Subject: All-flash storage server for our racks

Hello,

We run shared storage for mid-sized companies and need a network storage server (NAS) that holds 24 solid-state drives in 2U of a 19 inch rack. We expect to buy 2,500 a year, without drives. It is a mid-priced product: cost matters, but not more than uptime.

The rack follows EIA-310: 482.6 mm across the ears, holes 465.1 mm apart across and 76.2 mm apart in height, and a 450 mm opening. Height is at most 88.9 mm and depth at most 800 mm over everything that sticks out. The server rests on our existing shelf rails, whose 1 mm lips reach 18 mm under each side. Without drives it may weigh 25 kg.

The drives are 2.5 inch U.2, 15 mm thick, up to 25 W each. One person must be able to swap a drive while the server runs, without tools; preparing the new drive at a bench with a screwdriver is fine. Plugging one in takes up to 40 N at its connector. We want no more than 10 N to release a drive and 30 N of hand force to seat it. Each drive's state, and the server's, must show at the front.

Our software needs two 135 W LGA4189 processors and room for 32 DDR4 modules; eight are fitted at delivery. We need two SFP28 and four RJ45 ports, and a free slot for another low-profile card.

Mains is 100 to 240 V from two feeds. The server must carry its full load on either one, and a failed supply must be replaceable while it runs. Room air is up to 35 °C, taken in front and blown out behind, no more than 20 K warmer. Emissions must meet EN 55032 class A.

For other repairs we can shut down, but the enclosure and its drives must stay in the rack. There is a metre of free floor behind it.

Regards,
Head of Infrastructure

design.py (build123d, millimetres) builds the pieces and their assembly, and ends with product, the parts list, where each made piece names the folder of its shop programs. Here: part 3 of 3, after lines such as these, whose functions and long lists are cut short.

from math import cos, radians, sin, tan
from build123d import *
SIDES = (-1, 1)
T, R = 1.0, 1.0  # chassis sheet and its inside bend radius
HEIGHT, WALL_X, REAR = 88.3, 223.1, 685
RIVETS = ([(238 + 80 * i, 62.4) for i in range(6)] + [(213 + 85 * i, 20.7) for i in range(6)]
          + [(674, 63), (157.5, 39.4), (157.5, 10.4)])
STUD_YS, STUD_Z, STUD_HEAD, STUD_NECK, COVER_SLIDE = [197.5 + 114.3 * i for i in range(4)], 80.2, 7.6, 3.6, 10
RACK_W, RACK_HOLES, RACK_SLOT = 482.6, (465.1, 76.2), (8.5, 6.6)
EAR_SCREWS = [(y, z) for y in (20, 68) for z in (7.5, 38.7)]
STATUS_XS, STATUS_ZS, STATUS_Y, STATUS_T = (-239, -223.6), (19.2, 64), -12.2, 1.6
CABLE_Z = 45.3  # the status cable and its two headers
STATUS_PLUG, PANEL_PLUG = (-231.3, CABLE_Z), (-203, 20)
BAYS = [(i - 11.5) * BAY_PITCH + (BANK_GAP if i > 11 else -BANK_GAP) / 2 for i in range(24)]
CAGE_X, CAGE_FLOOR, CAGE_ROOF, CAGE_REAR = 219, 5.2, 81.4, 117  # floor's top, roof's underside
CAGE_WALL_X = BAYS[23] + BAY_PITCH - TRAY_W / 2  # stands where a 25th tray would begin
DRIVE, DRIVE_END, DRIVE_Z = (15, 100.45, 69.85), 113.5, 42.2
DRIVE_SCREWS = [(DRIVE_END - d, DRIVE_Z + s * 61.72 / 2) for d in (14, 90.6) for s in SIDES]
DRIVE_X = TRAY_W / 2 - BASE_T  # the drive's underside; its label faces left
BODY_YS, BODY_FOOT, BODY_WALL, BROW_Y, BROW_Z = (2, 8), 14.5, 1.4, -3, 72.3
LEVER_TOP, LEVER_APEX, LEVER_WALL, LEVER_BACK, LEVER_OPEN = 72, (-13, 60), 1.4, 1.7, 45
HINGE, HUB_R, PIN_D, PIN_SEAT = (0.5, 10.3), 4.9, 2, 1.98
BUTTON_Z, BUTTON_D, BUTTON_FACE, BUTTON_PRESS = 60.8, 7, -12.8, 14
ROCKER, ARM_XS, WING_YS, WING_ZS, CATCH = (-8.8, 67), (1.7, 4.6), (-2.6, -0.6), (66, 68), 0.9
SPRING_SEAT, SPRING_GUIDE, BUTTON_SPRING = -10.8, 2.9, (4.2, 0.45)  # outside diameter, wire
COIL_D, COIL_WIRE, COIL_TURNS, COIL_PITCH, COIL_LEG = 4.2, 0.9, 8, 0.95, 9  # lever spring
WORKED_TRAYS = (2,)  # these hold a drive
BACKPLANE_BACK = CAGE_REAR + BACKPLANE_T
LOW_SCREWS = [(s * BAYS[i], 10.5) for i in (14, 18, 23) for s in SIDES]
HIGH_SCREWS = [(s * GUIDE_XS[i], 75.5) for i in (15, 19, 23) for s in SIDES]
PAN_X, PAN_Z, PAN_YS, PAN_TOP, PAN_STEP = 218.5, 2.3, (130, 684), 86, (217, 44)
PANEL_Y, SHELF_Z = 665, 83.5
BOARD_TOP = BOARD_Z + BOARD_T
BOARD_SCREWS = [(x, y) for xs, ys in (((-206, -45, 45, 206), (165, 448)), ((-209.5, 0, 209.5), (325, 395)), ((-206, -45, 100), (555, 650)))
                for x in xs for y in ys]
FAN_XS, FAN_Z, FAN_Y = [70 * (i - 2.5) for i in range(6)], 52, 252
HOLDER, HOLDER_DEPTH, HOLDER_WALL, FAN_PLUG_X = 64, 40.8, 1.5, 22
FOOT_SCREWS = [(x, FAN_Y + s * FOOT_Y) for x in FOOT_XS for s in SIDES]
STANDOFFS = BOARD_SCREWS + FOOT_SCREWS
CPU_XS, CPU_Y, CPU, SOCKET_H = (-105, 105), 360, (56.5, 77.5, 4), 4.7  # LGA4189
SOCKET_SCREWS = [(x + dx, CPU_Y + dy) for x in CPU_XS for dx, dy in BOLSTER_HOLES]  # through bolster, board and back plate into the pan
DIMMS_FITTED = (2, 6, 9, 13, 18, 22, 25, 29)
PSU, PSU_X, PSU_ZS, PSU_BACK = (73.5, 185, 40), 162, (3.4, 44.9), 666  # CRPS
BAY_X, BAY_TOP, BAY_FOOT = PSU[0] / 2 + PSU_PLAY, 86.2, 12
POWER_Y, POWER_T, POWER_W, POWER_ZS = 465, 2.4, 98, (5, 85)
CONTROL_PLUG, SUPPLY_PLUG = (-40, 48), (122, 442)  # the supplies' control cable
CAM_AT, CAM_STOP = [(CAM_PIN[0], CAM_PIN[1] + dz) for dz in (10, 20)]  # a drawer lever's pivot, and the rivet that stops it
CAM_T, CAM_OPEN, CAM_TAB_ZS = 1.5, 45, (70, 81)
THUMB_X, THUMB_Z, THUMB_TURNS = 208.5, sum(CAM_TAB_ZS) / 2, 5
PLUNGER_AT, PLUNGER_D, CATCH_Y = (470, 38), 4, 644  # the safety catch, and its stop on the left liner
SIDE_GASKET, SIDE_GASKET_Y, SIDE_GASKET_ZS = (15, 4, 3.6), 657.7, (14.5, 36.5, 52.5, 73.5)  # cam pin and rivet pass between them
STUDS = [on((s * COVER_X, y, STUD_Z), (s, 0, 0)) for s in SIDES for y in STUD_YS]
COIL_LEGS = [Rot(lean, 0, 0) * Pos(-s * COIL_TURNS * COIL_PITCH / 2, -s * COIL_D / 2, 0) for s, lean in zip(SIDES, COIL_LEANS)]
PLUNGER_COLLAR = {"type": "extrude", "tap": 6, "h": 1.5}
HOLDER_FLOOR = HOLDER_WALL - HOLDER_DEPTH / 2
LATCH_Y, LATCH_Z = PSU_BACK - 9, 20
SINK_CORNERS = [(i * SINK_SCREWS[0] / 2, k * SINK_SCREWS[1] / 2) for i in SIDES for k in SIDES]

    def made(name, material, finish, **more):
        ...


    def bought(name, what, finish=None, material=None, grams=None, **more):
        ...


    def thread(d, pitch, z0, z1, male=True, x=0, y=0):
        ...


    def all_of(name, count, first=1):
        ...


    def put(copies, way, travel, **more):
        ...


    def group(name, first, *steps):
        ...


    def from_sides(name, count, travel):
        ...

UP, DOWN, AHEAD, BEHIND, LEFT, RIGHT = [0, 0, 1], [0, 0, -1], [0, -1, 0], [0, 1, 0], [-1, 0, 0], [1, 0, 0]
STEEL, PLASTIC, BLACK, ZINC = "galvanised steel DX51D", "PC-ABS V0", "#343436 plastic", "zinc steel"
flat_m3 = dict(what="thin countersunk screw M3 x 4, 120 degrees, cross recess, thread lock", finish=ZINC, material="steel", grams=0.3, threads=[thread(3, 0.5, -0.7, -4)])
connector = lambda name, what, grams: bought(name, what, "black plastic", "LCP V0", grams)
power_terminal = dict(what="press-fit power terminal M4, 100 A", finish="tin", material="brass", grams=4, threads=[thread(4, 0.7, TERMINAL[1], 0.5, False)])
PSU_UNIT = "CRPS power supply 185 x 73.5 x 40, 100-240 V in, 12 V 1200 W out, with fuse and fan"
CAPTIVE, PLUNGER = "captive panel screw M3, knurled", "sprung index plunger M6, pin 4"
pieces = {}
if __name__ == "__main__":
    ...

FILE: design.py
    for entry in (
        *[made(name, STEEL, ZINC) for name in (
            "Tub", "Left liner", "Right liner", "Cage floor", "Cage roof", "Cage wall", "Front cover", "Top cover", "Tray base",
            "Drawer pan", "Rear panel", "Supply bay", "Supply shelf", "Fan wall", "Rear fan wall", "Cover brace")],
        made("Fan seal", "foam", "black foam"), made("Board seal", "foam", "black foam"), made("Insulating film", "PC V0", "black plastic"),
        *[made(f"{side} drawer lever", "steel C45", ZINC) for side in ("Left", "Right")],
        *[made(f"{side} ear bracket", "steel DC01", "blackened steel") for side in ("Left", "Right")],
        *[made(name, PLASTIC, BLACK) for name in (
            "Left ear shell", "Right ear shell", "Upper left cap", "Lower left cap", "Upper right cap", "Lower right cap",
            "Tray body", "Tray lever", "Tray button", "Fan holder")],
        made("Top strip", "PC", "#48484a plastic"), made("Divider strip", "PC", "black plastic"),
        made("Display window", "PC", "#202024 plastic"), made("Name plate", "aluminium 5052-H32", "aluminium"),
        made("Tray shield", "stainless spring steel 301", "stainless steel", flexible=True),
        made("Light pipe", "PC", "#c9e62e plastic", set=True),
        made("Air shroud", "PC V0", "clear"),
        made("Button spring", "stainless steel 304", "stainless steel"), made("Lever spring", "stainless spring steel 301", "stainless steel", flexible=True),
        made("Sink spring", "spring steel", "steel"), made("Heat sink base", "copper", "copper"),
        made("Heat sink fins", "aluminium 1050-H14", "nickel"), made("Bus bar", "copper", "tin"),
        *[made(name, "FR4", "green") for name in ("Backplane", "Motherboard", "Power board", "Status board")],
        bought("Rivet", "steel blind rivet 3.2 x 6, countersunk", ZINC, "mild steel", 0.5, set=True),
        bought("Cam pin", "solid shoulder rivet 3.2 x 2, shoulder 6 x 2.3", ZINC, "steel", 0.7, set=True),
        *[bought(f"{name} gasket", f"EMI gasket, conductive fabric over foam, self-adhesive, D section {size}", "grey fabric", "foam", grams)
          for name, size, grams in (("Top", "6 x 4.75 x 337", 3), ("Corner", "6 x 4.75 x 10", 0.1), ("Bay", "6 x 1.8 x 72", 0.3),
                                    ("Floor", "6 x 1.8 x 392", 1.5), ("Side", "4 x 3.6 x 15", 0.1), ("Cover", "6 x 1.8 x 428", 1.6))],
        bought("Cover stud", "self-clinching keyhole stud, flush head", "chrome", "steel", 0.6),
        *[bought(name, **flat_m3) for name in ("Cover screw", "Fan wall screw", "Drive screw")],
        bought("Ear screw", "truss head screw M4 x 5, cross recess, thread lock", "blackened steel", "steel", 1, threads=[thread(4, 0.7, 0, -5)]),
        bought("Display screw", "pan head screw M2 x 20, cross recess, thread lock", "blackened steel", "steel", 0.6, threads=[thread(2, 0.4, 0, -20)]),
        *[bought(name, "countersunk screw for plastics 2.2 x 8, cross recess", ZINC, "steel", 0.25, threads=[thread(2.2, -1, -0.7, -8)])
          for name in ("Shell screw", "Plug screw")],
        bought("Fan rivet", "soft-setting aluminium blind rivet 4 x 8 for plastics, countersunk", "aluminium", "aluminium", 0.4, set=True),
        *[bought(name, "TAPPING 2.2x6.5") for name in ("Status screw", "Tray screw")],
        bought("Lever pin", "knurled pin 2 x 16, for plastics", "nickel", "steel", 0.4),  # both pins are drawn without their knurl
        bought("Button pin", "knurled pin 2 x 8, for plastics", "nickel", "steel", 0.2),
        *[bought(name, "ISO7045 M3x5") for name in ("Backplane screw", "Card screw", "Power board screw")],
        bought("Board screw", "ISO7045 M3x6"), bought("Standoff", "STANDOFF M3x5"),
        bought("Socket screw", "ISO7045 M3x10"), bought("Short standoff", "STANDOFF M3x3"),
        bought("Bar screw", "pan head screw M4 x 8, cross recess, with captive spring washer", ZINC, "steel", 2, threads=[thread(4, 0.7, 0, -6.2)]),
        bought("Lever rivet", "semi-tubular shoulder rivet 3 x 5", ZINC, "steel", 0.6, set=True),
        bought("Captive screw ferrule", CAPTIVE, ZINC, "steel", 1),
        bought("Captive screw", CAPTIVE, "blue plastic", "steel", 5, threads=[thread(3, 0.5, -CAM_T + 1, -CAM_T - 2.4)]),
        bought("Safety catch body", PLUNGER, ZINC, "steel", 5, threads=[thread(6, 1, PLUNGER_COLLAR["h"], -T)]),
        bought("Safety catch", PLUNGER, "blue plastic", "steel", 4),
        bought("Sink screw", "shoulder screw M4 x 5, shoulder 5 x 20.5, hexalobular", "nickel", "steel", 6, threads=[thread(4, 0.7, -0.5, -5.5)]),
        bought("Display", "OLED display 0.96 inch on its carrier, I2C, 3.3 V 0.1 W", "black glass", "glass", 1.5),
        bought("Blue LED", "LED 2 mm tower, blue, 3 V 5 mA", "#2fb4f0 plastic", "epoxy", 0.1),
        bought("Green LED", "LED 2 mm tower, green, 2 V 5 mA", "#c9e62e plastic", "epoxy", 0.1),
        bought("Drive", "U.2 NVMe drive 2.5 inch x 15, 12 V 25 W", "aluminium", "aluminium", 150, threads=[
            {"male": False, "d": 3, "pitch": 0.5, "from": [DRIVE_X, y, z], "to": [DRIVE_X - 4.5, y, z]} for y, z in DRIVE_SCREWS]),
        connector("Drive socket", "SFF-8639 drive socket, 68 contacts, vertical", 4),
        connector("Lane header", "backplane connector, 48 pairs, vertical header", 12),
        connector("Lane plug", "floating board connector, 48 pairs, right-angle plug, float 1", 18),
        connector("Power header", "blind-mate power connector 12 V 80 A, vertical header", 20),
        connector("Power plug", "blind-mate power connector 12 V 80 A, right-angle plug, float 1", 28),
        bought("Guide pin", "backplane guide pin 4 x 26, solder-in", "nickel", "steel", 4),
        bought("Guide socket", "backplane guide socket 5.6, right-angle, on four solder posts", "nickel", "zinc", 14),
        bought("Processor socket", "LGA4189 socket with bolster plate", "steel", "steel", 190, threads=[
            thread(4, 0.7, SOCKET_H + CPU[2] - 0.5, 0.5, False, x, y) for x, y in SINK_CORNERS]),
        bought("Back plate", "LGA4189 back plate with insulator", "steel", "steel", 120),
        bought("Chipset", "server chipset chip, ball grid 34 x 28, 15 W", "green", "FR4", 6),
        bought("Chipset heat sink", "extruded heat sink 34 x 34 x 25 with thermal tape", "aluminium", "aluminium", 32),
        bought("Power module", "step-down module, ball grid 27 x 13, 12 V to 1.8 V at 80 A, 10 W loss", "black plastic", "FR4", 7),
        bought("Module heat sink", "extruded heat sink 34 x 16 x 25 with thermal tape", "aluminium", "aluminium", 15),
        *[bought(f"{name} button", "tactile switch 8 x 8, right-angle, with cap, 12 V 50 mA", "black plastic", "PA66 V0", 1) for name in ("Power", "Reset")],
        bought("Processor", "server processor chip, 16 cores, LGA4189, 135 W", "nickel", "copper", 115),  # its paste is not drawn
        bought("Heat pipe", "heat pipe 6 x 113, flattened to 8 x 3", "copper", "copper", 12),
        connector("Memory socket", "DDR4 DIMM socket, 288 contacts", 9),
        bought("Memory module", "DDR4 RDIMM 32 GB, 1.2 V 5 W", "green", "FR4", 20),
        connector("Card socket", "PCIe x16 socket, 164 contacts", 9),
        bought("Network card", "PCIe low-profile card, 2 x SFP28 25 GbE, 12 V 14 W", "green", "FR4", 150),
        bought("Slot blank", "PCIe low-profile blank bracket", ZINC, "steel", 11),
        bought("Network jack", "RJ45 jack, shielded, with magnetics", "nickel", "brass", 6),
        bought("Fan", "fan 60 x 38 12 V 24 W 68 CFM 560 Pa, PWM", "black plastic", "PBT-GF30", 130),
        connector("Fan plug", "blind-mate fan plug, 4 contacts, float 1", 1),
        connector("Fan socket", "blind-mate fan socket, 4 contacts", 1),
        connector("Supply socket", "CRPS card-edge socket, 50 contacts, 12 V 100 A", 14),
        bought("Upper terminal", **power_terminal), bought("Lower terminal", **power_terminal),
        bought("Power supply", PSU_UNIT, ZINC, "steel", 1000), bought("Supply inlet", PSU_UNIT, "black plastic", "PA66 V0", 6),
        bought("Supply latch", PSU_UNIT, "green plastic", "spring steel", 1.2, flexible=True),
    ):
        pieces.update(entry)

    bodies, joins, joints, stops, springs, bends, followers, order = {"frame": []}, [], [], [], [], [], [], []

    def join(copies, to, how):
        copies = [copies] if isinstance(copies, str) else copies
        joins.extend([copy, other, how] for copy, other in zip(copies, [to] * len(copies) if isinstance(to, str) else to))

    def joint(name, kind, parent, point, axis, copies, **more):
        bodies[name] = copies
        joints.append({"name": name, "type": kind, "on": parent, "moves": name, "at": list(point), "axis": axis, **more})

    def stop(name, value, *between):
        stops.append({"joint": name, "at": value, "between": list(between)})

    # Chassis and cage; the cage is laser welded at its tenons and spot welded to the tub.
    liners, walls, caps = ["Left liner-1", "Right liner-1"], all_of("Cage wall", 3), [f"{a} {b} cap-1" for b in ("left", "right") for a in ("Upper", "Lower")]
    join(all_of("Cam pin", 2), "Tub-1", "stake")
    join("Cover brace-1", "Front cover-1", "weld")
    join(["Cover gasket-1", "Insulating film-1"], ["Top cover-1", "Cage floor-1"], "glue")
    join(walls, "Cage floor-1", "weld")
    join(walls, "Cage roof-1", "weld")
    join("Cage floor-1", "Tub-1", "weld")
    join(["Top strip-1", "Divider strip-1"], ["Cage roof-1", "Cage wall-2"], "glue")  # by elastic tape, drawn without thickness
    join(all_of("Cover stud", len(STUDS)), "Top cover-1", "press")
    join(caps, ["Left ear shell-1"] * 2 + ["Right ear shell-1"] * 2, "snap")
    join(["Name plate-1", "Display window-1"], "Left ear shell-1", "glue")
    join(["Display-1", "Blue LED-1", "Green LED-1"], "Status board-1", "solder")
    headers = all_of("Lane header", 4) + ["Power header-1"]
    join(all_of("Drive socket", len(BAYS)) + headers + all_of("Guide pin", 2), "Backplane-1", "solder")  # the power header has press-fit pins
    order += [
        {"put": ["Tub-1"]},
        *[{"put": [liner], "path": [[-s * 3.2, 0, 0], [0, 0, 95]]} for s, liner in zip(SIDES, liners)],
        *[put(f"Cam pin-{k}", [-s, 0, 0], 8) for k, s in enumerate(SIDES, 1)],
        *from_sides("Rivet", len(RIVETS), 10),
        put("Cage floor-1", UP, 90), put(walls, UP, 90), put("Cage roof-1", UP, 30), put("Insulating film-1", BEHIND, 10),
        group("backplane", "Backplane-1", put(all_of("Drive socket", len(BAYS)), AHEAD, 15), put(headers + all_of("Guide pin", 2), BEHIND, 30)),
        {"put": ["@backplane"], "path": [[0, 20, 0], [0, 0, 95]]}, put(all_of("Backplane screw", len(LOW_SCREWS + HIGH_SCREWS)), BEHIND, 15),
        group("status board", "Status board-1", put(["Display-1", "Blue LED-1", "Green LED-1"], AHEAD, 10)),
        group("left ear", "Left ear shell-1", put("@status board", BEHIND, 25), put(all_of("Status screw", 2), BEHIND, 25),
              put("Name plate-1", AHEAD, 10), put("Display window-1", AHEAD, 10), put("Left ear bracket-1", BEHIND, 20), put(all_of("Display screw", 2), AHEAD, 25)),
        group("right ear", "Right ear shell-1", put("Right ear bracket-1", BEHIND, 20), put(all_of("Shell screw", 2), BEHIND, 15)),
        put("@left ear", AHEAD, 90), put("@right ear", AHEAD, 90), *from_sides("Ear screw", len(EAR_SCREWS), 10),
        put(["Top strip-1", "Divider strip-1"], AHEAD, 30), put(caps, AHEAD, 30),
        group("front cover", "Front cover-1", put("Cover brace-1", DOWN, 20)), put("@front cover", UP, 25),
        group("top cover", "Top cover-1", put("Cover gasket-1", DOWN, 20), *from_sides("Cover stud", len(STUD_YS), 8)),
        {"put": ["@top cover"], "path": [[0, COVER_SLIDE - 0.4, 0], [0, 0, 25]]}, *from_sides("Cover screw", 3, 10)]

    # Drawer
    on_board = (all_of("Lane plug", 4) + ["Power plug-1"] + all_of("Guide socket", 2) + all_of("Processor socket", 2) + all_of("Memory socket", 32)
                + all_of("Card socket", 2) + all_of("Network jack", 4) + all_of("Fan socket", 6) + all_of("Lower terminal", 2)
                + all_of("Power module", 2) + ["Chipset-1", "Power button-1", "Reset button-1"])
    standoffs, dimms = all_of("Standoff", len(STANDOFFS)) + all_of("Short standoff", len(SOCKET_SCREWS)), all_of("Memory module", len(DIMMS_FITTED))
    fan_walls, shelf_gaskets = ["Fan wall-1", "Rear fan wall-1"], ["Top gasket-1", *all_of("Corner gasket", 2)]
    pan_seals = ["Floor gasket-1", "Board seal-1", *all_of("Side gasket", 2 * len(SIDE_GASKET_ZS))]
    drawer = on_board + standoffs + dimms + fan_walls + shelf_gaskets + pan_seals + [f"{name}-1" for name in (
        "Drawer pan", "Rear panel", "Supply bay", "Supply shelf", "Motherboard", "Air shroud", "Network card", "Slot blank", "Power board",
        "Safety catch body", "Bay gasket", "Fan seal", "Chipset heat sink")]
    for name, count in (("Lever rivet", 4), ("Back plate", 2), ("Module heat sink", 2), ("Socket screw", len(SOCKET_SCREWS)),
                        ("Board screw", len(STANDOFFS)), ("Processor", 2), ("Heat sink base", 2), ("Heat pipe", 6),
                        ("Heat sink fins", 2), ("Sink spring", 8), ("Sink screw", 8), ("Card screw", 2), ("Fan wall screw", 8),
                        ("Fan holder", 6), ("Fan", 6), ("Fan rivet", 12), ("Fan plug", 6), ("Plug screw", 6), ("Power board screw", 4), ("Supply socket", 2),
                        ("Upper terminal", 2), ("Bus bar", 2), ("Bar screw", 4)):
        drawer += all_of(name, count)
    unscrewed, levers = {f"screw {k}": THUMB_TURNS * 360 for k in (1, 2)}, ["Left drawer lever-1", "Right drawer lever-1"]
    ferrules = all_of("Captive screw ferrule", 2)
    # The drawer stops on the safety catch, and comes right out only while its knob is pulled
    joint("drawer", "slide", "frame", (0, PAN_YS[1], PAN_Z), BEHIND, drawer, range=[0, 570], comes_out=True, after={**unscrewed, "cams": CAM_OPEN, "catch": 3})
    joint("catch", "slide", "drawer", (-PAN_X, *PLUNGER_AT), RIGHT, ["Safety catch-1"], range=[0, 3])
    joint("cams", "hinge", "drawer", (0, *CAM_AT), LEFT, levers + ferrules, range=[0, CAM_OPEN], after=unscrewed, holds_by="hand")
    for k, s in enumerate(SIDES, 1):
        joint(f"screw {k}", "screw", "cams", (s * THUMB_X, PANEL_Y, THUMB_Z), BEHIND, [f"Captive screw-{k}"], range=[0, THUMB_TURNS * 360], pitch=0.5,
              comes_out=True)
        stop("cams", CAM_OPEN, levers[k - 1], f"Lever rivet-{2 * k}")
    followers.append({"joint": "drawer", "between": [levers[0], "Cam pin-1"], "pushed": True})
    stop("drawer", 0, "Drawer pan-1", "Left liner-1")
    join(["Rear panel-1", "Supply bay-1"], "Drawer pan-1", "weld")  # spot welds
    join(["Rear panel-1", "Supply shelf-1"], "Supply bay-1", "weld")
    join(standoffs, "Drawer pan-1", "press")
    join(on_board, "Motherboard-1", "solder")  # the power plug, and the terminals here and on the power board, have press-fit pins
    join(all_of("Supply socket", 2) + all_of("Upper terminal", 2), "Power board-1", "solder")
    join(dimms, [f"Memory socket-{i + 1}" for i in DIMMS_FITTED], "snap")  # by the sockets' hinged end clips
    join(["Air shroud-1"] * 2, all_of("Heat sink fins", 2), "rests")
    join(ferrules, levers, "press")
    join(all_of("Lever rivet", 4), "Drawer pan-1", "stake")
    join(pan_seals, "Drawer pan-1", "glue")
    join(shelf_gaskets, "Rear panel-1", "glue")
    join(["Bay gasket-1", "Fan seal-1", "Chipset heat sink-1"], ["Supply bay-1", "Fan wall-1", "Chipset-1"], "glue")
    join(all_of("Module heat sink", 2), all_of("Power module", 2), "glue")
    steps = [put("Supply bay-1", UP, 95), put("Supply shelf-1", BEHIND, 200), put("Rear panel-1", UP, 95), put(standoffs, DOWN, 10),
             put(levers[0], LEFT, 25), put(levers[1], RIGHT, 25), *from_sides("Lever rivet", 2, 10),
             *[put([ferrule, f"Captive screw-{k}"], BEHIND, 25) for k, ferrule in enumerate(ferrules, 1)],
             put(["Board seal-1", *all_of("Back plate", 2)], UP, 90)]
    steps += [group("power board", "Power board-1", put(all_of("Supply socket", 2), BEHIND, 20), put(all_of("Upper terminal", 2), AHEAD, 10)),
              {"put": ["@power board"], "path": [[0, -11, 0], [0, 0, 4], [0, -9, 0], [0, 0, 95]]}, put(all_of("Power board screw", 4), AHEAD, 10),
              group("motherboard", "Motherboard-1", put(on_board, UP, 30), put(["Chipset heat sink-1", *all_of("Module heat sink", 2)], UP, 10)), put("@motherboard", UP, 90),
              put(all_of("Board screw", len(BOARD_SCREWS)) + all_of("Socket screw", len(SOCKET_SCREWS)), UP, 90),
              {"put": ["Safety catch body-1", "Safety catch-1"], "path": [[8, 0, 0], [0, 0, 30]]},
              put(all_of("Bus bar", 2), UP, 80), put(all_of("Bar screw", 2), AHEAD, 10), put(all_of("Bar screw", 2, 3), UP, 80),
              put(all_of("Processor", 2), UP, 80)]
    for k in (1, 2):
        base, pipes = f"Heat sink base-{k}", all_of("Heat pipe", 3, 3 * k - 2)
        join(pipes + [f"Heat sink fins-{k}"], base, "solder")
        steps += [group(f"sink {k}", base, put(pipes, UP, 10), put(f"Heat sink fins-{k}", UP, 10)), put(f"@sink {k}", UP, 80)]
    steps += [put(all_of("Sink spring", 8), UP, 70), put(all_of("Sink screw", 8), UP, 80), put(dimms, UP, 80), put("Air shroud-1", UP, 50),
              put(["Network card-1", "Slot blank-1"], UP, 90), put(all_of("Card screw", 2), UP, 15),
              group("fan wall", "Fan wall-1", put("Fan seal-1", AHEAD, 25)), put(["@fan wall", "Rear fan wall-1"], UP, 85), *from_sides("Fan wall screw", 4, 10),
              put(all_of("Board screw", len(FOOT_SCREWS), len(BOARD_SCREWS) + 1), UP, 90)]
    for k in range(1, 7):
        holder, fan, plug = f"Fan holder-{k}", f"Fan-{k}", f"Fan plug-{k}"
        join([holder] * 2, fan_walls, "rests")
        steps += [group(f"fan module {k}", holder, put(fan, BEHIND, 45), put(plug, BEHIND, 45),
                        put(all_of("Fan rivet", 2, 2 * k - 1) + [f"Plug screw-{k}"], AHEAD, 12)), put(f"@fan module {k}", UP, 85)]
    steps += [put(shelf_gaskets[1:], UP, 10), put(["Top gasket-1", "Bay gasket-1"], UP, 10), put("Floor gasket-1", DOWN, 10), *from_sides("Side gasket", len(SIDE_GASKET_ZS), 10)]
    order += [group("drawer", "Drawer pan-1", *steps), put("@drawer", BEHIND, 570)]  # it goes in with the levers open, and the catch rides over its stop
    for k, z in enumerate(PSU_ZS, 1):
        supply, inlet, latch = f"Power supply-{k}", f"Supply inlet-{k}", f"Supply latch-{k}"
        joint(f"supply {k}", "slide", "drawer", (PSU_X, PSU_BACK, z), BEHIND, [supply, inlet], range=[0, 210], comes_out=True, after={f"latch {k}": 2.5})
        joint(f"latch {k}", "slide", f"supply {k}", (PSU_X + BAY_X, LATCH_Y, z + LATCH_Z), LEFT, [latch], range=[0, 2.5])  # a leaf that bends
        stop(f"supply {k}", 0, supply, "Supply bay-1")
        order.append(put([supply, inlet, latch], BEHIND, 210))

    for n, x in enumerate(BAYS, 1):
        base, shield, body, lever, button, pipe, push, coil, lever_pin, button_pin = (f"{name}-{n}" for name in (
            "Tray base", "Tray shield", "Tray body", "Tray lever", "Tray button", "Light pipe", "Button spring", "Lever spring", "Lever pin", "Button pin"))
        tray, screws, load = f"tray {n}", all_of("Tray screw", 2, 2 * n - 1), []
        steps = [group(f"front {n}", body, put(push, AHEAD, 20), put(button, AHEAD, 20), put(button_pin, RIGHT, 15)),
                 {"put": [pipe], "path": [[0, 0, -2], [-20, 0, 0]]}, put(shield, AHEAD, 20), put(f"@front {n}", AHEAD, 20), put(screws, BEHIND, 12)]
        if n in WORKED_TRAYS:
            k = WORKED_TRAYS.index(n)
            load = [f"Drive-{k + 1}", *all_of("Drive screw", 4, 4 * k + 1)]
            steps += [put(load[0], LEFT, 20), put(load[1:], RIGHT, 10)]
        join([lever_pin, button_pin], [lever, button], "press")
        join(pipe, base, "stake")
        beside = {1: ["Cage wall-1"], 13: ["Cage wall-2"]}.get(n) or [f"Tray {name}-{n - 1}" for name in ("base", "body", "lever", "button")]
        bends += [[shield, other] for other in beside if {n - 1, n} & set(WORKED_TRAYS)]
        order.append(group(tray, base, *steps))
        if n not in WORKED_TRAYS:
            continue
        joint(tray, "slide", "frame", (x, 0, DRIVE_Z), AHEAD, [base, shield, body, pipe, push, coil, *screws, *load],
              range=[0, 125], comes_out=True, after={f"button {n}": BUTTON_PRESS, f"lever {n}": LEVER_OPEN})
        joint(f"lever {n}", "hinge", tray, (x, *HINGE), RIGHT, [lever, lever_pin], range=[0, LEVER_OPEN],
              after={f"button {n}": BUTTON_PRESS}, holds_by=[button, lever])
        joint(f"button {n}", "hinge", tray, (x, *ROCKER), RIGHT, [button, button_pin], range=[0, BUTTON_PRESS])
        stop(tray, 0, base, "Cage floor-1")
        stop(f"lever {n}", LEVER_OPEN, lever, body)
        stop(f"button {n}", 0, button, body)
        stop(f"button {n}", BUTTON_PRESS, button, body)
        followers.append({"joint": tray, "between": [lever, "Cage floor-1"], "pushed": True})  # the heel draws it in, the toe ejects it
        tips = [(Pos(x, *HINGE) * place * Pos(0, 0, COIL_LEG)).position for place in COIL_LEGS]
        springs += [{"copy": push, "from": [tray, [x, BODY_YS[0], BUTTON_Z]], "to": [f"button {n}", [x, SPRING_SEAT, BUTTON_Z]]},
                    {"copy": coil, "from": [tray, tips[0]], "to": [f"lever {n}", tips[1]]}]
    for first in (1, 2):
        batch = lambda name: [f"{name}{n}" for n in range(first, len(BAYS) + 1, 2)]
        order += [{"group": f"batch {first}", "steps": [{"put": batch("@tray ")}, put(batch("Lever spring-"), DOWN, 15),
                                                        put(batch("Tray lever-"), AHEAD, 20), put(batch("Lever pin-"), RIGHT, 17)]},
                  put(f"@batch {first}", AHEAD, 125)]

    def cable(d, finish, body, *points):
        return {"d": d, "finish": finish, "through": [[body, list(point), way] for point, way in points]}

    gap = -CAGE_WALL_X - T - 0.8  # along the cage, clear of the ear's screws
    cables = [cable(3, "black plastic", "drawer", ((PSU_X + CONTROL_PLUG[0], POWER_Y - POWER_T - 6, CONTROL_PLUG[1]), AHEAD),
                    ((*SUPPLY_PLUG, BOARD_TOP + 6), DOWN))]  # eight cores in a sleeve
    for d in [core - 2.5 for core in range(6)]:  # the status ribbon; the sleeve that guards it from the steel's edges is not drawn
        z = CABLE_Z + d
        cables.append(cable(0.9, "grey plastic", "frame", ((STATUS_PLUG[0], STATUS_Y + 4, z), BEHIND), ((-221, 2.5, z), [0.3, 1, 0]), ((gap, 12, z), BEHIND),
                            ((gap, CAGE_REAR, z), BEHIND), ((gap + 6 + d, 127, 32 + d), DOWN), ((PANEL_PLUG[0] + d, BACKPLANE_BACK + 4, PANEL_PLUG[1]), AHEAD)))

    for core, colour in enumerate(("black", "red", "yellow", "blue")):  # the fans' return, 12 V, tacho and PWM
        cables += [cable(1.1, f"{colour} plastic", "drawer", ((x, FAN_Y, FAN_Z - 20.2), DOWN), ((x, FAN_Y + HOLDER_FLOOR + 8, FAN_Z - HOLDER / 2 - 3), AHEAD))
                   for x in [x + FAN_PLUG_X + 1.2 * (core - 1.5) for x in FAN_XS]]
    spec = {"size": [RACK_W, 713.2, HEIGHT], "grams": 21800, "volts": 230, "watts": 1100,
            "mates": [["Left ear bracket-1", "rack 19 2U"], ["Tray base-2", "drive 2.5 bay"], ["Supply bay-1", "CRPS bay"],
                      ["Supply inlet-1", "C14"], ["Network jack-1", "RJ45 jack"], ["Fan-1", "fan 60"], ["Network card-1", "SFP cage"]],
            "swap": {"pull": AHEAD, "grip": "Tray lever-2", "release": "button 2", "tools": False},
            "air": {"in": AHEAD, "watts": 1100, "rise": 18, "inlet": 35}, "amps": {"Bus bar-1": 92, "Bus bar-2": 92},
            "work": [{"drive": "lever 2", "by": "finger", "out": "tray 2", "travel": 3, "newtons": 40}]}
    product = {
        "name": "2U 24-bay all-flash NAS", "yearly": 2500, "pieces": pieces, "bodies": bodies, "joins": joins, "joints": joints,
        "stops": stops, "springs": springs, "bends": bends, "followers": followers, "order": order,
        "cables": cables, "spec": spec,
        "show": [{"light": True, "seconds": 0.5}, {"move": {"button 2": BUTTON_PRESS}, "seconds": 0.5}, {"move": {"lever 2": LEVER_OPEN}, "seconds": 0.8},
                 {"move": {"tray 2": 100}, "seconds": 1.5}, {"move": {"tray 2": 3.7}, "seconds": 1.5},
                 {"move": {"lever 2": 0}, "seconds": 0.8}, {"move": {"button 2": 0}, "seconds": 0.4}],
    }
